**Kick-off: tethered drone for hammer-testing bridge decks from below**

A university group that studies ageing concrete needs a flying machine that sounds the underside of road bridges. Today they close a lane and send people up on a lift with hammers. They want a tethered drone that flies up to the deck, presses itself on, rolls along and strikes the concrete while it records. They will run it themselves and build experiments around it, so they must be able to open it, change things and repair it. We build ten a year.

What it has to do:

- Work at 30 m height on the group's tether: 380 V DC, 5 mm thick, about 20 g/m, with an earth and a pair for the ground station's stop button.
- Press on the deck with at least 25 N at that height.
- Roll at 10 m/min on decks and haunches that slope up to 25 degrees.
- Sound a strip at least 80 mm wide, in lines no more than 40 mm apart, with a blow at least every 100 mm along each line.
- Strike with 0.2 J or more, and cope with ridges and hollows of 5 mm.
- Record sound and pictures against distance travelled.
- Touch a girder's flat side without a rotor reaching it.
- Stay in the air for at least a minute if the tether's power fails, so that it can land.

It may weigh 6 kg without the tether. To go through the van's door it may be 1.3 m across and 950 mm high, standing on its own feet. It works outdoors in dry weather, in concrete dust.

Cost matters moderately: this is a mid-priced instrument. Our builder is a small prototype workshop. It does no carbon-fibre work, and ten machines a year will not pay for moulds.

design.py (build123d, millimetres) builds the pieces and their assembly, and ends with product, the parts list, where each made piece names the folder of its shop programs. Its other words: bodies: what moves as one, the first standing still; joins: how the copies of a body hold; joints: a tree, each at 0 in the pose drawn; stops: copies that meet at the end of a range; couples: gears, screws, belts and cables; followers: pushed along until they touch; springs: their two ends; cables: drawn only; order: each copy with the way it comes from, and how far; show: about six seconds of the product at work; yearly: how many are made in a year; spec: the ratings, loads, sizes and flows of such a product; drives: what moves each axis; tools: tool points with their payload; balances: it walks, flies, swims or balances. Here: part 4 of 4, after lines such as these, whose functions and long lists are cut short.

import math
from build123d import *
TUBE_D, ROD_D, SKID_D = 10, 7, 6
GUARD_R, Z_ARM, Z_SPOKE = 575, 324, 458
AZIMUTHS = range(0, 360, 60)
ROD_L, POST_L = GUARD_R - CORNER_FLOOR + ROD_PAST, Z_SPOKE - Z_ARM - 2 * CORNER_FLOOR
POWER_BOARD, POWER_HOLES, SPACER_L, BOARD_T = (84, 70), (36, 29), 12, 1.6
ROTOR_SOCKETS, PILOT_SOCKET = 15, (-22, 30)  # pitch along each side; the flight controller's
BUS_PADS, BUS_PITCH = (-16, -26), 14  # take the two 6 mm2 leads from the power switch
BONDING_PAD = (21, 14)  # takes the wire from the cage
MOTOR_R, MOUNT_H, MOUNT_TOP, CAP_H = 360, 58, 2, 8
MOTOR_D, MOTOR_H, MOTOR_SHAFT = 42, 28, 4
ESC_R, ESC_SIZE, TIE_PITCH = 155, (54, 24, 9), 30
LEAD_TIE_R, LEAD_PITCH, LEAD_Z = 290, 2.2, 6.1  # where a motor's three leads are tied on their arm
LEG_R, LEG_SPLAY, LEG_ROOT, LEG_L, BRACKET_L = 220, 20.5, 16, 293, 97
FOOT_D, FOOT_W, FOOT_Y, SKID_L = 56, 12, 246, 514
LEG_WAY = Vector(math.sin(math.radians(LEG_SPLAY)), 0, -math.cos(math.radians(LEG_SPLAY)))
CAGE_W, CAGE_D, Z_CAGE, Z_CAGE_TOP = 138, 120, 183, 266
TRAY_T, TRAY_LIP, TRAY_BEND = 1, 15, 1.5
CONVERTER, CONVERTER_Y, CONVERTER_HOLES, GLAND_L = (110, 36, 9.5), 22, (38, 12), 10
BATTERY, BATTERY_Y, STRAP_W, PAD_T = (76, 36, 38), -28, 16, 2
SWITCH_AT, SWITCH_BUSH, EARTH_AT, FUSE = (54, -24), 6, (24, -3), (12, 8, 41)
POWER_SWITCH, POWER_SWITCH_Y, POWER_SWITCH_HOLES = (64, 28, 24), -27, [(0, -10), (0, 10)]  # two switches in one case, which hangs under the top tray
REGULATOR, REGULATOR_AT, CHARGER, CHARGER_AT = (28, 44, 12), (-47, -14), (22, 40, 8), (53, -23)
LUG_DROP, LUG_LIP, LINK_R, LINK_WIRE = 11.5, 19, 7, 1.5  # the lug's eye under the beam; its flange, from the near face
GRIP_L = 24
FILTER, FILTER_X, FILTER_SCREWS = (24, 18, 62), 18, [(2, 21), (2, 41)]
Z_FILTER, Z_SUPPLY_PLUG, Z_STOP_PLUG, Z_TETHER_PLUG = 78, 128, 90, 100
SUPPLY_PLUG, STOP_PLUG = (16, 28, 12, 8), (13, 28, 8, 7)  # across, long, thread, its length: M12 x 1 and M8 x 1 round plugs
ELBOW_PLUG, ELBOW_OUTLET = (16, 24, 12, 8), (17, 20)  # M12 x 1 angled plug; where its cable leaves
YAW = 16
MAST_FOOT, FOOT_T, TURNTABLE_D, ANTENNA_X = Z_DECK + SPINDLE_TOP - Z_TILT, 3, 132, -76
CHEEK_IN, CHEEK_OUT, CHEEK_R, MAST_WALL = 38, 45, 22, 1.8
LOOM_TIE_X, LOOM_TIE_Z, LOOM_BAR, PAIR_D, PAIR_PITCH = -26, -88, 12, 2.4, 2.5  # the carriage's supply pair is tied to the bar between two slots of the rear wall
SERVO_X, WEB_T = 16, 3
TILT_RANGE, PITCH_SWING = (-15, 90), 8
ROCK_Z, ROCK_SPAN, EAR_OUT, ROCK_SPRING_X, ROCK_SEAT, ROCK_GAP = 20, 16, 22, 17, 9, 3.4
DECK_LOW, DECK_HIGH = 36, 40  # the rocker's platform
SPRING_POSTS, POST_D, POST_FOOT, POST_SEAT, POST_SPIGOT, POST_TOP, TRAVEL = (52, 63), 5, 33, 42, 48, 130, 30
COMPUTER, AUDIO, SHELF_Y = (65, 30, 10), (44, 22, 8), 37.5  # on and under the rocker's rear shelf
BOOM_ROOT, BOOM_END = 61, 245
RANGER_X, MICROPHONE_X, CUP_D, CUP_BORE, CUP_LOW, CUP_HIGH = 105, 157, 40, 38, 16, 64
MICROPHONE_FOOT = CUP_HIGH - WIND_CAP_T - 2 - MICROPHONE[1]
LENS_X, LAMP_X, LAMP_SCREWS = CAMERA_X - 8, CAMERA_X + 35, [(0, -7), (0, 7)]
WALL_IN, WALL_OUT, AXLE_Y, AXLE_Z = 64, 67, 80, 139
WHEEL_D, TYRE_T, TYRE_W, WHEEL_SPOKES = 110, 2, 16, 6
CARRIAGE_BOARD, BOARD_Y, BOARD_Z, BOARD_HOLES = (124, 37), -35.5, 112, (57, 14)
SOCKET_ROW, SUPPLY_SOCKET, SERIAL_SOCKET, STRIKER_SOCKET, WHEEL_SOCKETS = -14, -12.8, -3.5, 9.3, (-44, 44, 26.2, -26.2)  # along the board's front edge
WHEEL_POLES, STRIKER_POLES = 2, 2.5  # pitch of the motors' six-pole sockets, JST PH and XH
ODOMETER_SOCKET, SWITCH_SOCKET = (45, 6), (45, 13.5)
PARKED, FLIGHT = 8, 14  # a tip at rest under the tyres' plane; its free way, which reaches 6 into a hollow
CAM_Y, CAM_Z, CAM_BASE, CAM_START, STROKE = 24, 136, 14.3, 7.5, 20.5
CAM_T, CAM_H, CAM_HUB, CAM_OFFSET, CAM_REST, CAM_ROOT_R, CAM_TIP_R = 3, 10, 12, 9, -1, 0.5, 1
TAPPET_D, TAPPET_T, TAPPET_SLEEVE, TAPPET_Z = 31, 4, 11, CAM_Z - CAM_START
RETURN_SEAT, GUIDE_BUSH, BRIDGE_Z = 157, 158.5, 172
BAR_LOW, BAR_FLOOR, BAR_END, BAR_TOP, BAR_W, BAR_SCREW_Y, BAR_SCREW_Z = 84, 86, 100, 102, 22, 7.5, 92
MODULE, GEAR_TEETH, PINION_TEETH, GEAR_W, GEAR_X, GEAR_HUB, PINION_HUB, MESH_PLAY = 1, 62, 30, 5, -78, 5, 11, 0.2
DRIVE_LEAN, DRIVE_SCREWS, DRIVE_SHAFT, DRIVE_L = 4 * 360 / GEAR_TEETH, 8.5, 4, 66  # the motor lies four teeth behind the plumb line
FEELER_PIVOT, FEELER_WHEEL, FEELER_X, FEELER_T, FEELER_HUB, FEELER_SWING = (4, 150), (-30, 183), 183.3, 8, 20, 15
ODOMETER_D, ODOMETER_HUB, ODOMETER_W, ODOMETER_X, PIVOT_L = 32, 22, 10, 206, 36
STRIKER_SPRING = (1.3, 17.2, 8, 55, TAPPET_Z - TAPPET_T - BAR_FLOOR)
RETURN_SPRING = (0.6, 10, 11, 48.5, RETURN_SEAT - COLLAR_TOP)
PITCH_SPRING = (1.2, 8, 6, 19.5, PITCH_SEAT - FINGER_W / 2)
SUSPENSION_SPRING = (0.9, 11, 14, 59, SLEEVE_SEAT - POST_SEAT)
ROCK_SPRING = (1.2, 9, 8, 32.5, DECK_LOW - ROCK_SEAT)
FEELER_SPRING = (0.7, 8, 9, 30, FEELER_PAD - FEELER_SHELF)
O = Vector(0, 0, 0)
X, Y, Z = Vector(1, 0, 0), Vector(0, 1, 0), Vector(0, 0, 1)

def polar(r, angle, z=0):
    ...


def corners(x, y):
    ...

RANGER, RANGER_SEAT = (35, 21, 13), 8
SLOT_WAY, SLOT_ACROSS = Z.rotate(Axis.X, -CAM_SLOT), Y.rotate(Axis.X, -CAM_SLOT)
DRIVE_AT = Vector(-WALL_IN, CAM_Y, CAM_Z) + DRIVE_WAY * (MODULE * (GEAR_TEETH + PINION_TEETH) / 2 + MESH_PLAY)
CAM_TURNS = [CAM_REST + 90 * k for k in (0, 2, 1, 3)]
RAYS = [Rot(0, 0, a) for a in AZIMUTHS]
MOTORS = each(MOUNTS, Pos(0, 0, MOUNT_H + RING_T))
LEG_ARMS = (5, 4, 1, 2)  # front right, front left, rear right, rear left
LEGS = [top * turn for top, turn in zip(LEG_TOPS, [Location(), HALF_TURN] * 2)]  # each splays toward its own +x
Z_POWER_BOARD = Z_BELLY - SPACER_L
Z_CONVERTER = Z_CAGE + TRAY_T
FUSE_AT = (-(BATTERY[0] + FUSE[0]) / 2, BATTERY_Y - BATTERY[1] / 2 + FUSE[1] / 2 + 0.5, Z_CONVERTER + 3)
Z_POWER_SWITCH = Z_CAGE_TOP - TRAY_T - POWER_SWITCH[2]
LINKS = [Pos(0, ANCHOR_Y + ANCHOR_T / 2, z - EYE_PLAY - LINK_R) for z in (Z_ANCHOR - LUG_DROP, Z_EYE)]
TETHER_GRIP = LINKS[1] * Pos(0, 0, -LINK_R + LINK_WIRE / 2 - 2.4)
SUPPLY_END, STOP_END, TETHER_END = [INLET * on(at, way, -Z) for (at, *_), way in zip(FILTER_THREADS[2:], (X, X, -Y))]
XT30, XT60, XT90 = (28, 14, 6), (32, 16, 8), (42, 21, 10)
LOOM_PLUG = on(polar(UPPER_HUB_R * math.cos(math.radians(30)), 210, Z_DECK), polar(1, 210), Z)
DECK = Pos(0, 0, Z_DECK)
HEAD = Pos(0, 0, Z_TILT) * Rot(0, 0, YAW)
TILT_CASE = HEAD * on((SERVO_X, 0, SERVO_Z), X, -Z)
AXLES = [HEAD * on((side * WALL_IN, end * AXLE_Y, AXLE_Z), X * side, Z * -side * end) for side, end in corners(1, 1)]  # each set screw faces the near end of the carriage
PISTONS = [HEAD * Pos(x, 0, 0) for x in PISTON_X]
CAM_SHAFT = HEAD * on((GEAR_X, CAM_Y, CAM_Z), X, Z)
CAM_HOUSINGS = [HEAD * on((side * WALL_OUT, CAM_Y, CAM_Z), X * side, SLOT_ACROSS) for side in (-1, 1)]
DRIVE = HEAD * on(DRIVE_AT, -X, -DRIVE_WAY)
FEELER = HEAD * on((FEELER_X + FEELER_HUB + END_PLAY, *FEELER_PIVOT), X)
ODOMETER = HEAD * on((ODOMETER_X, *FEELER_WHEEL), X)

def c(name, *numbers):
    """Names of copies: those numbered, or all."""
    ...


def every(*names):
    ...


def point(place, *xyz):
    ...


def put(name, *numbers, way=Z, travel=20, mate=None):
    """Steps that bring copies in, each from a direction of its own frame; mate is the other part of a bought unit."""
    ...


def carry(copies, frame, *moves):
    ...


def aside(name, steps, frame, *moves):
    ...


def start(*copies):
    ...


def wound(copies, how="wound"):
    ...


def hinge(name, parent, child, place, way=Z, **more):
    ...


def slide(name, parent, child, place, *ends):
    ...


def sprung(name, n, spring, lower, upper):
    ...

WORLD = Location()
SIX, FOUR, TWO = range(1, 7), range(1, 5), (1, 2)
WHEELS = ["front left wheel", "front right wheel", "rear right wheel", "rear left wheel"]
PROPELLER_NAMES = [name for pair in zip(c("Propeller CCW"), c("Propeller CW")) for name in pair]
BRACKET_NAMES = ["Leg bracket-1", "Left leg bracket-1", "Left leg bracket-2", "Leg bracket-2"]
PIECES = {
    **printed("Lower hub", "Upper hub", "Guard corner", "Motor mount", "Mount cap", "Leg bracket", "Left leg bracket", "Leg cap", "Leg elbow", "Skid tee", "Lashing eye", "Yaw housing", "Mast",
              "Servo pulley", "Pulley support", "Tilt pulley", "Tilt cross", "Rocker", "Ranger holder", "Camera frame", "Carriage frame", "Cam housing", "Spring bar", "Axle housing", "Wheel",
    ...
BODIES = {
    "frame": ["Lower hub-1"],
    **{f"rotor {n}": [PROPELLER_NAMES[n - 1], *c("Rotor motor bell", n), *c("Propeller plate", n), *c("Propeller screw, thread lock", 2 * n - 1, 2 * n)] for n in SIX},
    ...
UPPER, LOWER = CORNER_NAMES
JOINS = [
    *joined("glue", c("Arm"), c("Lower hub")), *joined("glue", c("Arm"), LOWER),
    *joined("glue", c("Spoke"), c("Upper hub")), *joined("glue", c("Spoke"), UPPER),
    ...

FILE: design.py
JOINTS = [
    *[hinge(f"rotor {n}", "frame", f"rotor {n}", MOTORS[n - 1]) for n in SIX],
    {"name": "anchor", "type": "ball", "on": "frame", "moves": "anchor", "at": point(LINKS[0], 0, 0, -LINK_R), "axis": [0, 0, 1], "slack": True},
    hinge("yaw", "frame", "mast", DECK, range=[-90 - YAW, 90 - YAW]),
    hinge("servo pulley", "mast", "servo pulley", TILT_CASE),
    hinge("tilt", "mast", "tilt pulley", HEAD, X, range=list(TILT_RANGE)),
    hinge("pitch", "tilt pulley", "cross", HEAD, X, range=[-PITCH_SWING, PITCH_SWING], holds_by="load"),  # two springs centre it, and the concrete lays both axles flat
    hinge("rock", "cross", "rocker", HEAD * Pos(0, 0, ROCK_Z), Y, range=[-10, 10], holds_by="load"),  # likewise across; its end screws clamp the inner rings on their spacer
    slide("suspension", "rocker", "carriage", HEAD * Pos(0, 0, POST_TOP), -TRAVEL, 0),
    *[hinge(name, "carriage", name, AXLES[n], Z if n in (1, 2) else -Z) for n, name in enumerate(WHEELS)],
    hinge("cam shaft", "carriage", "cam shaft", CAM_SHAFT),
    hinge("pinion", "carriage", "pinion", DRIVE, -Z),
    *[slide(f"tappet {n}", "carriage", f"tappet {n}", PISTONS[n - 1] * Pos(0, 0, TAPPET_Z), -STROKE - 1, 0) for n in FOUR],
    *[slide(f"piston {n}", f"tappet {n}", f"piston {n}", PISTONS[n - 1] * Pos(0, 0, TAPPET_Z), 0, FLIGHT) for n in FOUR],
    hinge("feeler", "carriage", "feeler", FEELER, range=[0, FEELER_SWING]),
    hinge("odometer", "feeler", "odometer", ODOMETER),
]

ORDER = [
    *start("Hub plate-1"),
    *put("Board spacer", way=-Z), *put("Spacer screw", *FOUR), *put("Hanger", way=-Z), *put("Hanger screw", *FOUR),
    *put("Lower hub"), *put("Arm", travel=70), *put("Arm pin"), *put("Hub plate", 2), *put("Standoff"), *put("Hub screw", travel=40),
    *put("Power board", travel=50), *put("Spacer screw", 5, 6, 7, 8),
    *put("Damper"), *put("Flight controller", travel=140), *put("Radio receiver", travel=140),
    *aside("deck", [
        *start("Upper hub-1"), *put("Spoke", travel=40), *put("Deck"), *put("Yaw housing", way=-Z, travel=50), *put("Rim screw"),
        # the spindle lies on its flange to take both bearings; a forked shim under the flange pushes the upper one's outer ring into the housing
        *aside("yaw spindle", [*start("Yaw spindle-1"), *put("Yaw outer ring", 2, travel=60, mate="Yaw inner ring")], WORLD, Z * 60),
        *put("Yaw outer ring", 1, way=-Z, travel=30, mate="Yaw inner ring"), *put("Yaw collar", way=-Z, travel=40), *put("Set screw", 1),
        *put("Servo case", 1, way=-Z, mate="Servo output"), *put("Yaw servo screw")], WORLD, Z * 80),
    *put("Deck screw"), *put("Loom plug"),
    *[step for n in SIX for step in aside(f"corner pair {n}", [*start(LOWER[n - 1]), *put("Guard post", n, travel=30), *carry([UPPER[n - 1]], WORLD, Z * 30)], RAYS[n - 1], X * 40)],
    *put("Guard rod", way=-Z, travel=ROD_L + 10),
    *[step for n in SIX for step in aside(f"motor pod {n}", [
        *start(f"Motor mount-{n}"), *put("Motor ring", n), *put("Rotor motor stator", n, mate="Rotor motor bell"),
        *put("Motor screw, thread lock", *range(4 * n - 3, 4 * n + 1), travel=70), *carry([PROPELLER_NAMES[n - 1]], WORLD, Z * 20),
        *put("Propeller plate", n), *put("Propeller screw, thread lock", 2 * n - 1, 2 * n)], RAYS[n - 1], Z * 12, Y * 180, Z * 150)],
    *put("Mount cap", way=-Z), *put("Mount screw"), *put("Speed controller", way=-Z), *wound(every("Cable tie", "Lead tie")),
    *aside("cage top", [*start("Cage tray-2"), *put("Cage post", way=-Z), *put("Cage screw", *FOUR), *put("Earth screw", 2), *put("Earth nut", 2),
                        *put("Power switch", way=-Z), *put("Power switch screw"), *put("Regulator")], WORLD, Z * -30),
    *put("Hanger screw", 5, 6, 7, 8), *put("Bus plug"), *put("Lead plug"),
    *aside("cage floor", [
        *start("Cage tray-1"), *put("Anchor beam", way=-Z), *put("Anchor screw", 1, 2), *put("Anchor lug", way=-Z), *put("Anchor screw", 3, 4),
        *put("Earth screw", 1), *put("Earth nut", 1), *put("Converter"), *put("Heat sink"), *put("Fan"), *put("Sink screw"),
        *put("Battery pad"), *put("Reserve battery"), *put("Battery fuse"), *wound(c("Battery strap")), *put("Arming switch", way=-Z, travel=30), *put("Switch nut"), *put("Battery charger")], WORLD, Z * -60),
    *put("Cage screw", 5, 6, 7, 8),
    *[step for end in TWO for step in aside(f"leg frame {end}", [
        *start(f"Brace-{end}"), *put("Lashing eye", end, way=X, travel=200), *put("Leg elbow", 2 * end - 1, 2 * end, way=X, travel=60),
        *put("Leg", 2 * end - 1, 2 * end, way=-Z, travel=150), *put("Skid tee", 2 * end - 1, 2 * end, way=-Z, travel=40),
        *[move for k in (2 * end - 2, 2 * end - 1) for move in carry([BRACKET_NAMES[k]], LEGS[k], LEG_WAY * -90)]], WORLD, Z * -30)],
    *put("Leg cap"), *put("Leg screw"), *put("Skid", travel=SKID_L),
    *put("Foot", 1, 2, way=-Z, travel=30), *put("Foot", 3, 4, travel=30),
    *aside("anchor", [*start("Tether anchor-1"), *put("Inlet filter", way=-Y), *put("Filter screw")], WORLD, X * 40),
    *put("Tether grip", way=X), *wound(c("Tether link"), "opened"), *put("Supply plug"), *put("Stop plug"), *put("Tether plug"),
    *put("Mast"), *put("Mast screw", travel=160), *put("Tilt buffer", way=-Z, travel=5),
    *put("Servo case", 2, way=-Z, travel=80, mate="Servo output"), *put("Tilt servo screw", travel=60), *put("Tilt servo nut", travel=8),
    *put("Servo horn", travel=40), *put("Horn screw", travel=40),
    *put("Servo pulley", way=X, travel=40), *put("Pulley screw", travel=30),
    *put("Tilt outer ring", way=-Z, travel=10, mate="Tilt inner ring"),
    *aside("cross", [
        *start("Tilt cross-1"), *put("Outer ring", 1, way=-Z, mate="Inner ring"), *put("Rock spacer", travel=40), *put("Outer ring", 2, way=-Z, mate="Inner ring"),
        *put("Tilt sleeve", way=-Z, travel=70), *put("Tilt pulley", way=X), *carry(c("Pitch spring"), HEAD, X * -20)], HEAD, Z * 80),
    *wound(c("Tilt belt")), *put("Tilt shaft", travel=100), *put("Shaft washer", 1, 2), *put("Shaft screw, thread lock", 1, 2),
    # bearing, pin and support are pressed together on the bench, where their outer faces lie flush on the anvil
    *aside("pulley support", [*start("Pulley pin-1"), *put("Outer ring", 13, way=-Z, mate="Inner ring"), *put("Pulley support", way=-Z, travel=30)], HEAD, X * 30), *put("Support screw"),
    *put("Data link"), *put("Antenna"), *put("Rock spring"),
    *aside("rocker", [
        *start("Rocker-1"), *put("Spring post"), *put("Post screw, thread lock", *FOUR), *put("Inspection computer"), *put("Audio interface"), *put("Boom", travel=30),
        *[step for name in ("Ranger holder", "Microphone cup") for n, way in ((1, -X), (2, X)) for step in put(name, n, way=way, travel=170)],
        *put("Camera frame", way=X, travel=50), *put("Range sensor"), *put("Wind shield", travel=50), *put("Microphone", travel=50), *put("Wind cap"),
        *put("Camera", travel=90), *put("Camera screw"), *put("Lamp", travel=50), *put("Lamp screw")], HEAD, Z * 50),
    *put("Rock shaft", travel=50), *put("Wide washer", 1, 2), *put("Shaft screw, thread lock", 4, 5), *put("Suspension spring", travel=100),

    *aside("carriage", [
        *start("Carriage frame-1"), *put("Ball bush", *FOUR, travel=40), *put("Bush spacer", travel=30), *put("Ball bush", 5, 6, 7, 8),
        *put("Bush"), *put("Piston buffer", way=-Z, travel=70), *put("Tappet buffer", way=-Z, travel=60),
        *put("Carriage board", travel=80), *put("Board screw", travel=70),
        *[step for n, (side, end) in zip(FOUR, corners(1, 1)) for step in carry([f"Wheel motor-{n}", f"Wheel motor shaft-{n}"], HEAD, X * side * -15, Y * end * 40)],
        *put("Wheel motor screw"),
        # an axle stands on its head on the anvil to take bearings and housing; the unit then slides onto the motor's shaft
        *[step for n in FOUR for step in aside(f"axle unit {n}", [
            *start(f"Axle-{n}"), *put("Outer ring", 3 + 2 * n, travel=45, mate="Inner ring"), *put("Axle housing", n, travel=55),
            *put("Outer ring", 4 + 2 * n, travel=40, mate="Inner ring")], AXLES[n - 1], Z * 30)],
        *put("Housing screw"), *put("Set screw", 3, 4, 5, 6, travel=12),
        # the cams are pinned on the bench, with the shaft in the jig that drilled it
        *aside("cam shaft", [*start("Cam shaft-1"), *[step for n in FOUR for step in put("Cam", n, way=-Z, travel=130) + put("Cross pin", 4 + n, travel=13)]], HEAD, SLOT_WAY * 80),
        *[step for n in TWO for step in aside(f"cam housing {n}", [*start(f"Cam housing-{n}"), *put("Outer ring", 2 + n, way=-Z, mate="Inner ring")], CAM_HOUSINGS[n - 1], Z * 25)],
        *put("Cam housing screw"), *put("Shaft washer", 3), *put("Shaft screw, thread lock", 3), *put("Cam gear", way=-Z), *put("Cross pin", 9, travel=13),
        *put("Return spring", way=-Z, travel=80), *put("Piston", way=-Z, travel=120), *put("Tappet face", way=-Z, travel=60), *put("Tappet", way=-Z, travel=60),
        *put("Striker spring", way=-Z, travel=60), *put("Spring bar", way=-Z, travel=40), *put("Bar screw"),
        *carry(["Striker motor-1", "Striker motor shaft-1"], HEAD, X * 18, Z * -60), *put("Striker motor screw"), *put("Pinion", way=-Z), *put("Set screw", 2, travel=6),
        *[step for n in FOUR for step in aside(f"wheel {n}", [*start(f"Wheel-{n}"), *put("Tyre", n)], AXLES[n - 1], Z * 40)],
        *put("Cross pin", *FOUR, travel=15), *put("Outrigger", travel=30),
        *aside("odometer", [
            *start("Odometer bracket-1"), *put("Feeler pin"), *put("Contact sensor", way=X),
            *aside("feeler", [
                *start("Feeler arm-1"), *put("Feeler magnet", way=-Z), *put("Encoder body", way=-Z, travel=40, mate="Encoder shaft"), *put("Odometer hub"), *put("Odometer tyre")], HEAD, X * 30),
            *put("Wide washer", 3), *put("Shaft screw, thread lock", 6), *put("Feeler spring", way=-Y)], HEAD, X * 40)], HEAD, Z * 70),
    *put("Stop washer", travel=10), *put("Post screw, thread lock", 5, 6, 7, 8, travel=12), *wound(c("Loom tie")),
]


def lead(d, colour, *runs):
    """A cable through runs of (body, frame, points)."""
    stops = [(body, Vector(point(frame, *p))) for body, frame, points in runs for p in points]
    spots = [at for _, at in stops]
    ways = [((at - spots[max(k - 1, 0)]).normalized() if k else O) + ((spots[k + 1] - at).normalized() if k + 1 < len(spots) else O) for k, at in enumerate(spots)]
    return {"d": d, "finish": colour, "through": [[body, list(at), [round(v, 3) for v in way.normalized()]] for (body, at), way in zip(stops, ways)]}


def fixed(*points): return ("frame", WORLD, points)
def hanging(*points): return ("anchor", WORLD, points)
def head(body, *points): return (body, HEAD, points)
def moved(points, shift): return [tuple(Vector(p) + shift) for p in points]


RED, BLACK, BLUE, GREY, GREEN = "#a8262c rubber", "black rubber", "#35508f rubber", "#77727c rubber", "#4d8a3a rubber"


def twin(d, apart, body, frame, points):
    """A red and a black core side by side."""
    return [lead(d, colour, (body, frame, moved(points, Vector(apart) * side))) for side, colour in ((0.5, RED), (-0.5, BLACK))]


def pair(d, apart, *points): return twin(d, apart, *fixed(*points))


def rotor_leads(k):
    """Supply and signal to one speed controller, and its three phases to the motor."""
    ray, (x0, x1), z = RAYS[k] * Pos(0, 0, Z_ARM), (ESC_R - ESC_SIZE[0] / 2, ESC_R + ESC_SIZE[0] / 2), -TUBE_D / 2 - ESC_SIZE[2] / 2
    out = polar(1, AZIMUTHS[k])
    plug = (math.copysign(POWER_BOARD[0] / 2 - 1, out.X), round(out.Y / 0.866) * ROTOR_SOCKETS, Z_POWER_BOARD - BOARD_T - 1.5)
    motor = [(LEAD_TIE_R - 6, 0, LEAD_Z), (LEAD_TIE_R + 6, 0, LEAD_Z), (MOTOR_R - 46, 0, 16), (MOTOR_R - 33, 0, 42), (MOTOR_R - 30, 0, 58), (MOTOR_R - 27, 0, 62.5), (MOTOR_R - MOTOR_D / 2, 0, 63)]
    if k in LEG_ARMS:  # over the leg's clamp
        along = [(x1, 5, z), (x1 + 6, 8, z + 1), (x1 + 11, 13, 4), (LEG_R - 14, 8, 19), (LEG_R + 12, 0, 20), (LEG_R + 45, 0, 9)]
    else:
        along = [(x1, 0, z), (x1 + 30, 0, -7.5), (x1 + 52, -5, -7.5), (x1 + 70, -9.5, 0), (x1 + 87, -4, 7.5)]
    return [
        *[lead(2.4, colour, fixed(*moved([plug, (plug[0] * 1.4, plug[1] * 1.25, plug[2] - 1)], Y * side * math.copysign(1, out.X))), ("frame", ray, [(96, side, -19), (116, side, -12), (x0, side, z - 1)]))
          for side, colour in ((1.6, RED), (-1.6, BLACK))],
        lead(1.5, BLACK, ("frame", ray, [(26, 0, 25), (70, 0, 16), (106, 7, 14), (120, 11, 5), (122, 10, z + 2), (x0, 8, z)])),
        *[lead(2, colour, ("frame", ray, moved(along + motor, Y * side))) for side, colour in ((-LEAD_PITCH, RED), (0, BLUE), (LEAD_PITCH, BLACK))],
    ]


def boom_leads(side):
    """Camera, lamp and range sensor to the computer; microphone to the audio interface."""
    x = lambda points: [(side * a, b, z) for a, b, z in points]
    along = lambda k: [(122, 19 + k, 4), (86, 22 + k, 14), (56, 30 + k, 27)]
    home = lambda k: [*along(k), (44, 31 + k, 31), (41, 32 + k, 38), (38.5, 32 + k, 44), (COMPUTER[0] / 2, 32 + k, 46)]
    reach = lambda k: [(BOOM_END + 16, 10 + k, -14), (BOOM_END - 14, 13 + k, -2), (190, 15 + k, 0)]
    return [
        lead(2, BLACK, head("rocker", *x([(BOOM_END + 16, 6, -39.5), (BOOM_END + 17, 7, -28), *reach(0), *home(0)]))),
        *twin(1, Y * 1.1, *head("rocker", *x([(BOOM_END + LAMP_X - 8, 9, -37.5), (BOOM_END + LAMP_X - 14, 13, -26), *reach(3), *home(2.3)]))),
        lead(1.5, BLACK, head("rocker", *x([(RANGER_X, 10.5, RANGER_SEAT + 5), (RANGER_X, 17, RANGER_SEAT + 5), (RANGER_X - 7, 24, 13), *home(4.4)[1:]]))),
        lead(1.5, BLACK, head("rocker", *x([(MICROPHONE_X, 0, MICROPHONE_FOOT), (MICROPHONE_X, 0, 18), (MICROPHONE_X, 5, 11.5), (MICROPHONE_X - 3, 15, 9), (138, 24, 5), *along(6.6), (38, 39, 31), (AUDIO[0] / 2, 39, 32)]))),
    ]


def motor_leads(d, x, pitch, *points):
    """A gear motor's two leads end on poles 1 and 2 of its socket, and its encoder's four-core cable amid poles 3 to 6."""
    apart = Vector(d + 0.1, 0.5, 0) / 2
    return [lead(size, colour, head("carriage", *moved(points, shift), *socket(x + (pole - 3.5) * pitch)))
            for size, colour, shift, pole in ((d, RED, -apart, 1), (d, BLACK, apart, 2), (1.6, GREY, Vector(0, 0.9, -1.6), 4.5))]


def duct(x, z):
    """Forward through the spring bar, clear of the tappets."""
    return [(x, y, BAR_FLOOR + z) for y in (BAR_W / 2 + 4, 0, -BAR_W / 2 - 4)]


def socket(x, y=SOCKET_ROW):
    """Down into a socket of the carriage board."""
    return [(x, BOARD_Y + y, BOARD_Z + 10), (x, BOARD_Y + y, BOARD_Z + BOARD_T)]


def to_board(gap, x):
    """Up through the gap in front of the carriage board, and over toward a socket."""
    return [(gap, -44, 96), (gap, -58, 107), (gap, -60, 122), ((gap + x) / 2, -55, 128)]


# Rails
#   380 V, 4.1 A   ground station - tether - tether plug - inlet filter with fuse - supply plug - converter
#   24 V, 62 A     converter - power switch - power board, in 6 mm2 leads; the flight controller keeps the rotors' sum within it
#   reserve, 60 A  battery - fuse - bus plug - the power switch's second input, which opens only when the converter fails and never feeds back
#   24 V, 1 A      converter's side of the power switch - charger - the battery's balance and thermistor lead
#   earth          tether - inlet filter - stud on the cage; a second stud bonds the bus's minus to it
#   12 V, 15 A     power board - regulator - fans, lead plug - loom plug - servos, data link, computer, and a pair of its own to the carriage board
#   5 V, 3 A       converter on the power board - flight controller - radio receiver
#   3.3 V, 2 A     converter on the carriage board - its controller, encoders, contact sensor
#   5 V, 1.5 A     the computer's ports - cameras, range sensors, audio interface - microphones
#   rotor motors         10 A at full speed and 15 A peak each, from a 30 A speed controller: XT30 pair, signal lead, three phases
#   yaw and tilt servos  2.3 A peak each, own drivers, on the serial bus of the loom
#   wheel motors         1 A peak each, bridges on the carriage board: two leads and an encoder cable each, in 2 A sockets; shorted to brake
#   striker motor        2.7 A peak, bridge on the carriage board: two leads and an encoder cable, in a 3 A socket
#   carriage board       6.9 A peak, by an XT30 plug and a 10 A fuse; RS-485 from the computer
#   odometer, contact sensor   inputs of the carriage board; the sensor's threshold is set on a flat plate
#   cameras, lamps, range sensors, audio interface   ports of the computer, which records them against the odometer - data link - antenna
#   emergency button     on the ground station - the tether's stop pair - stop plug - latches both halves of the power switch off, converter and battery alike
#   arming switch        enables the power switch: off, nothing behind it has power. The switch tells the flight controller when it runs on the reserve or on one half
GRIP_END = Vector(point(TETHER_GRIP, 0, 0, -GRIP_L))
BOARD_PLUGS, Z_TERMINALS = Z_POWER_BOARD - BOARD_T - 2, Z_POWER_SWITCH + POWER_SWITCH[2] * 0.75
SWITCH_END, CONVERTER_MIDDLE = POWER_SWITCH[0] / 2, Z_CONVERTER + CONVERTER[2] / 2
BATTERY_WAY = [(-76, -56, 277), (-56, -57, 280), (-38, -57, 277), (-XT90[0] / 2, -57, 276.5)]
FUSE_X, FUSE_Y, FUSE_TOP, PLUG_HALF = *FUSE_AT[:2], FUSE_AT[2] + FUSE[2], XT30[0] / 2
LOOM_START = [point(LOOM_PLUG, PLUG_HALF, 0, 3), point(LOOM_PLUG, 30, 0, 10), point(LOOM_PLUG, 62, 12, 30)]
Z_OVER_RIBS = DECK_HIGH + 11.5  # under the spring bar at full travel
TILT_LOOP = [(64, -72), (110, -50), (142, 0), (116, 38)]  # y, z: 280 of lead, which bends on 25 or more at full tilt and stays off the mast


def under_grip(*heights): return hanging(*[(GRIP_END.X, GRIP_END.Y, z) for z in heights])
def through_tie(z): return [(LOOM_TIE_X + x, CHEEK_R + PAIR_D / 2 + y, LOOM_TIE_Z + z) for x, y in ((-29, -9), (-18, 1), (-7, 0), (0, 0), (7, 3), (11, 12))]
def round_tilt(x): return [head(body, (x, y, z)) for body, (y, z) in zip(("mast", "mast", "cross", "rocker"), TILT_LOOP)]
def over_rocker(x): return [(x, 14, Z_OVER_RIBS), (x, -14, Z_OVER_RIBS), (x, -30, Z_OVER_RIBS), (x - 2, -46, 56)]
def into_carriage(x): return head("carriage", (x / 2, -52, 80), (x, -58, 98), (x, -66, 113), (x, -67, 127), (x, -58.5, 135), (x, BOARD_Y + SOCKET_ROW, 127), socket(x)[1])


CABLES = [
    lead(5, GREY, under_grip(GRIP_END.Z, -60, -300)),
    lead(8, "#dfe2e6 rubber", under_grip(-11, -37)),  # marking sleeve
    lead(5, "#8a7a6c rubber", hanging(point(TETHER_GRIP, 5.5, -1, -13), (17, -2, 49), (20, -19, 58), point(TETHER_END, ELBOW_OUTLET[1] + 8, 0, ELBOW_OUTLET[0]), point(TETHER_END, ELBOW_OUTLET[1], 0, ELBOW_OUTLET[0]))),
    lead(5.5, RED, hanging(point(SUPPLY_END, 0, 0, SUPPLY_PLUG[1]), (76, -1, 126)), fixed((110, 6, 140), (120, 16, 170), (98, 22, 189), (CONVERTER[0] / 2 + GLAND_L, CONVERTER_Y, CONVERTER_MIDDLE))),
    lead(3, RED, hanging(point(STOP_END, 0, 0, STOP_PLUG[1]), (78, -2, 86)), fixed((116, -6, 114), (133, -18, 180), (116, -20, 238), (78, -18, 257), (SWITCH_END, -18, Z_TERMINALS))),
    *pair(5.5, Y * 6, (-CONVERTER[0] / 2, CONVERTER_Y, CONVERTER_MIDDLE), (-72, 21, 190), (-92, 10, 208), (-94, -8, 236), (-76, -25, 256), (-54, -29, Z_TERMINALS), (-SWITCH_END, -29, Z_TERMINALS)),
    *pair(5.5, X * BUS_PITCH, (*BUS_PADS, Z_CAGE_TOP - TRAY_T), (*BUS_PADS, Z_POWER_BOARD - BOARD_T)),
    lead(4.5, RED, fixed((-8, BATTERY_Y - BATTERY[1] / 2, 210), (-13, -60, 209), (-28, -67, 207), (-41, -59, 205), (FUSE_X, FUSE_Y - FUSE[1] / 2, 204))),
    lead(4.5, RED, fixed((FUSE_X, FUSE_Y, FUSE_TOP), (FUSE_X - 6, FUSE_Y + 1, FUSE_TOP + 13), (-68, -40, 248), (-83, -47, 263), *moved(BATTERY_WAY, Z * 2.5))),
    lead(4.5, BLACK, fixed((-BATTERY[0] / 2, -32, 216), (-54, -33, 218), (-78, -39, 234), (-88, -52, 256), *moved(BATTERY_WAY, Z * -2.5))),
    *pair(4.5, Z * 5, (XT90[0] / 2, -57, 276.5), (42, -58, 279), (66, -60, 278), (86, -51, 268), (80, -34, 259), (56, -32, Z_TERMINALS), (SWITCH_END, -32, Z_TERMINALS)),
    *pair(1.2, Y * 1.4, (SWITCH_END, -24, Z_TERMINALS - 3), (46, -25, 251), (55, -28, 226), (56, -32, Z_CONVERTER + CHARGER[2])),
    lead(3, "#dfe2e6 rubber", fixed((52, -18, Z_CONVERTER + CHARGER[2]), (52, -18, 203), (48, -18, 212), (BATTERY[0] / 2, -18, 216))),
    *pair(2.4, X * -3, (0, 35, BOARD_PLUGS), (0, 47, 293), (-3, 50, 281), (-18, 34, 273), (-42, 24, 272), (REGULATOR_AT[0], REGULATOR_AT[1] + REGULATOR[1] / 2, 272)),  # the socket's fused plus lies toward -x
    *pair(1.2, Y * 1.4, (REGULATOR_AT[0] - REGULATOR[0] / 2, -4, 272), (-72, -3, 270), (-78, 4, 256), (-70, 12, 234), (-54, 14, 219), (-42, 14, 218)),
    *pair(1.2, Y * 1.4, (REGULATOR_AT[0] + REGULATOR[0] / 2, -9, 272), (10, -10, 271), (60, -10, 273), (76, 0, 262), (70, 12, 234), (54, 14, 219), (42, 14, 218)),
    lead(2, GREEN, hanging((14, -2, Z_FILTER + FILTER[2]), (14, -6, 149)), fixed((18, -24, 151), (26, -36, 163), (27, -26, 177), (EARTH_AT[0], EARTH_AT[1] - 3, Z_CAGE - 2))),  # slack at any swing; ring lugs under the earth nuts
    lead(1.5, GREEN, fixed((EARTH_AT[0], EARTH_AT[1] + 3, Z_CAGE_TOP + 2), (24, 8, 274), (22, 13, 286), (*BONDING_PAD, BOARD_PLUGS))),
    lead(2, BLACK, fixed((*PILOT_SOCKET, BOARD_PLUGS), (-20, 37, 294), (-16, 42, 299), (-12, 40, 306), (-2, 35, 313), (0, 34, 325), (0, 28, 329), (0, -24, 328), (0, -34, 333), (0, -32, 343), (0, -19.5, 346))),
    lead(1.5, BLACK, fixed((17, 38, 340), (27, 34, 341), (29, 26, 343), (22, 19.5, 343))),
    lead(2, BLACK, fixed((-SWITCH_AT[0], SWITCH_AT[1], Z_CONVERTER + 16), (-54, -22, 222), (-50, -19, 244), (-43, -17, 254), (-SWITCH_END, -17, Z_TERMINALS - 3))),
    lead(1.5, BLACK, fixed((-SWITCH_END, -16, Z_TERMINALS + 2), (-60, -12, 261), (-78, -14, 270), (-84, -24, 300), (-70, -28, 345), (-45, -14, 352), (-27, -10, 348))),
    *pair(3, Y * 3.2, (REGULATOR_AT[0] - REGULATOR[0] / 2, -26, 272), (-80, -28, 272), (-100, -44, 254), (-92, -62, 232), (-73, -65, 230), (-60, -64, 244)),
    *pair(3, Y * 3.2, (-44, -64, 272), (-38, -66, 286), (-44, -64, 304), (-62, -52, 335), (-70, -44, 370), (-74, -45, 425), point(LOOM_PLUG, -PLUG_HALF, 0, 3)),
    lead(2, BLACK, fixed((-20, -19.5, 348), (-36, -36, 362), (-62, -44, 400), (-72, -50, 435), point(LOOM_PLUG, -PLUG_HALF, 4, 3))),
    *pair(1.5, Y * 1.7, point(LOOM_PLUG, -PLUG_HALF, -4, 3), (-74, -36, 436), (-56, -10, 416), (-30, 0, 410), (-10, 0, 410)),
    lead(1.5, GREY, fixed(point(LOOM_PLUG, -PLUG_HALF, -4, 5), (-75, -37, 434), (-56, -10, 413), (-30, 0, 407), (-10, 0, 407))),
    # the loom, with a slack loop at each of yaw, tilt and suspension
    lead(4, BLACK, fixed(*LOOM_START), head("mast", (-58, -56, -72), (-58, -14, -88), (-56, 26, -116), (-42, 40, -125), (-25, 40, -125))),
    *[lead(1.5, colour, fixed(*[point(LOOM_PLUG, x, y + 4 + k, z) for x, y, z in ((PLUG_HALF, -2, 3), (30, 0, 10), (62, 12, 30))]),
           head("mast", (-54 + k, -54, -72), (-54 + k, -18, -86), (-44, -4 - k, -93), (SERVO_X - 38, -k, -94))) for k, colour in ((0, RED), (1.6, BLACK), (3.2, GREY))],
    lead(1.5, BLACK, head("mast", (-25, 32, -127), (-45, 28, -127), (-58, 14, -123), (-64, 3, -122), (ANTENNA_X + 6, 0, -122))),
    lead(4, BLACK, head("mast", (-10, 42, MAST_FOOT + FOOT_T + 12), (-10, 43, -99)), *round_tilt(-10), head("rocker", (-10, 76, 45), (-10, SHELF_Y + COMPUTER[1] / 2, 45))),
    lead(2, BLACK, head("rocker", (0, SHELF_Y, DECK_LOW), (0, SHELF_Y, DECK_HIGH))),
    # the tie parts the supply pair's yaw loop from its tilt loop, so that neither reaches a propeller
    *[lead(PAIR_D, colour, fixed(*moved(LOOM_START, Z * (3.4 + k))), head("mast", (-58, -56, -68 + k), (-58, -14, -84 + k), *through_tie(way * PAIR_PITCH / 2)), *round_tilt(k - 17),
           head("rocker", (-12 + k, 90, 50), (2 + k, 64, Z_OVER_RIBS), (4.5 + k, 44, Z_OVER_RIBS), *over_rocker(4.5 + k)), into_carriage(SUPPLY_SOCKET + way * 2.5))
      for k, way, colour in ((0, -1, BLACK), (PAIR_PITCH, 1, RED))],
    lead(1.6, GREY, head("rocker", (10, 44, DECK_HIGH + COMPUTER[2]), (10, 38, 54), (9.6, 28, 53), *over_rocker(9.2)), into_carriage(SERIAL_SOCKET)),
    *[cable for side, x in zip((-1, 1), WHEEL_SOCKETS[:2]) for cable in motor_leads(
        1, x, WHEEL_POLES, (side * 16, -AXLE_Y, AXLE_Z), (side * 8, -AXLE_Y + 2, AXLE_Z), (side * 7, -66, 137), (side * 20, -52, 135), (side * 38, -50, 131))],
    *[cable for side, x in zip((1, -1), WHEEL_SOCKETS[2:]) for cable in motor_leads(
        1, x, WHEEL_POLES, (side * 16, AXLE_Y, AXLE_Z), (side * 7, AXLE_Y - 1, AXLE_Z - 3), (6 + side * 3, 72, 118), (12 + side * 2, 58, 103), (13 + side * 2, 40, 95), (6 + side * 3, 25, 93), *duct(side * 3, 6.5), *to_board(side * 17, x))],
    *motor_leads(1.6, STRIKER_SOCKET, STRIKER_POLES, DRIVE_AT + X * DRIVE_L, DRIVE_AT + Vector(DRIVE_L + 6, -3, -1), (8, 29, 90), (2, 22, 89), *duct(0, 3), *to_board(STRIKER_SOCKET, STRIKER_SOCKET)),
    lead(1.5, BLACK, head("feeler", (FEELER_X, *FEELER_WHEEL), (172, -29, 180)), head("carriage", (154, -14, 170), (141, 8, 146), (134, 18, 118), (118, 19, 112.5), (94, 19, 113), (83, 7, 117), (76, -16, 124), (62, -28, 128), (51, -29, 128), *socket(*ODOMETER_SOCKET))),
    lead(1.5, BLACK, head("carriage", (189, 14, 112), (188, 14, 102), (176, 15, 96), (148, 19, 96), (133, 27, 102), (116, 24, 112), (94, 21, 114), (84, 8, 120), (77, -14, 128), (64, -22, 132), (51, -22, 130), *socket(*SWITCH_SOCKET))),
    *[cable for k in range(6) for cable in rotor_leads(k)],
    *boom_leads(-1), *boom_leads(1),
]

SPIN = {f"rotor {n}": 1 if n % 2 else -1 for n in SIX}


def running(turns, **more):
    return {**{name: way * 360 * turns for name, way in SPIN.items()}, **more}


def blows():
    """A quarter turn of the cam shaft cocks and frees one tappet, and its piston flies to the tyres' plane."""
    steps = []
    for k, n in enumerate(sorted(FOUR, key=lambda n: (CAM_REST - CAM_TURNS[n - 1]) % 360), 1):
        rolled = {**{name: 50 * k for name in WHEELS}, "odometer": 50 * k * WHEEL_D / ODOMETER_D}
        steps += [{"move": running(8 + k, **rolled, **{"cam shaft": 90 * k}), "seconds": 0.4, "steady": True},
                  {"move": running(8.2 + k, **{f"piston {n}": PARKED}), "seconds": 0.1, "steady": True},
                  {"move": running(8.4 + k, **{f"piston {n}": 0}), "seconds": 0.1, "steady": True}]
    return steps


product = {
    "name": "Tethered bridge inspection drone (flying hexacopter with a hammer-test carriage)",
    "yearly": 10,
    "pieces": PIECES,
    "bodies": BODIES,
    "joins": JOINS,
    "joints": JOINTS,
    "stops": [
        *[{"joint": "pitch", "at": at, "between": ["Tilt cross-1", "Tilt pulley-1"]} for at in (-PITCH_SWING, PITCH_SWING)],
        *[{"joint": "rock", "at": at, "between": ["Rocker-1", "Tilt cross-1"]} for at in (-10, 10)],
        {"joint": "suspension", "at": -TRAVEL, "between": ["Carriage frame-1", "Rocker-1"]},
        {"joint": "suspension", "at": 0, "between": ["Carriage frame-1", "Stop washer-1"]},
        *[{"joint": f"tappet {n}", "at": 0, "between": [f"Tappet face-{n}", f"Tappet buffer-{n}"]} for n in FOUR],
        *[{"joint": f"piston {n}", "at": at, "between": [f"Piston-{n}", f"{other}-{n}"]} for n in FOUR for at, other in ((0, "Tappet"), (FLIGHT, "Piston buffer"))],
        *[{"joint": "feeler", "at": at, "between": ["Feeler arm-1", "Odometer bracket-1"]} for at in (0, FEELER_SWING)],
    ],
    "couples": [
        {"follows": "servo pulley", "drive": "tilt", "between": ["Servo pulley-1", "Tilt pulley-1"], "belt": "Tilt belt-1"},
        {"follows": "pinion", "drive": "cam shaft", "ratio": -GEAR_TEETH / PINION_TEETH, "between": ["Pinion-1", "Cam gear-1"]},
    ],
    "followers": [{"joint": f"tappet {n}", "between": [f"Tappet face-{n}", f"Cam-{n}"], "toward": 1} for n in FOUR],
    "springs": [
        *[sprung("Pitch spring", n, PITCH_SPRING, "tilt pulley", "cross") for n in TWO],
        *[sprung("Rock spring", n, ROCK_SPRING, "cross", "rocker") for n in TWO],
        *[sprung("Suspension spring", n, SUSPENSION_SPRING, "rocker", "carriage") for n in FOUR],
        *[sprung("Striker spring", n, STRIKER_SPRING, "carriage", f"tappet {n}") for n in FOUR],
        *[sprung("Return spring", n, RETURN_SPRING, f"piston {n}", "carriage") for n in FOUR],
        sprung("Feeler spring", 1, FEELER_SPRING, "carriage", "feeler"),
    ],
    "drives": [
        *[{"joint": f"rotor {n}", "by": [f"Rotor motor stator-{n}", f"Rotor motor bell-{n}"], "rated": 0.25, "peak": 0.4, "speed": 43200} for n in SIX],
        {"joint": "yaw", "by": ["Servo case-1", "Servo output-1"], "rated": 1.5, "peak": 4, "speed": 120},
        {"joint": "tilt", "by": ["Servo case-2", "Servo output-2"], "rated": 2.9, "peak": 6, "speed": 15},
        *[{"joint": name, "by": [f"Wheel motor-{n}", f"Wheel motor shaft-{n}"], "rated": 0.3, "peak": 0.6, "speed": 210} for n, name in zip(FOUR, WHEELS)],
        {"joint": "cam shaft", "by": ["Striker motor-1", "Striker motor shaft-1"], "rated": 0.85, "peak": 1.3, "speed": 720},
    ],
    "tools": [{"on": "Carriage frame-1", "at": point(HEAD, 0, 0, BRIDGE_Z), "payload_kg": 0}],  # the head is the payload
    "balances": True,
    "cables": CABLES,
    "order": ORDER,
    "show": [
        {"move": running(2, yaw=-YAW - 40), "seconds": 1, "steady": True},
        {"move": running(5, yaw=-YAW, tilt=60), "seconds": 1.4, "steady": True},
        {"move": running(7, yaw=0, tilt=0, rock=5, pitch=-5), "seconds": 1.1, "steady": True},
        {"move": running(8, rock=0, pitch=0, suspension=-9, feeler=9), "seconds": 0.5, "steady": True},
        *blows(),
        {"move": running(14, suspension=0, feeler=0), "seconds": 0.5, "steady": True},
    ],
    "spec": {"grams": 4500, "volts": 24, "watts": 800, "use": "outdoor, aircraft", "rpm": 7200},
}
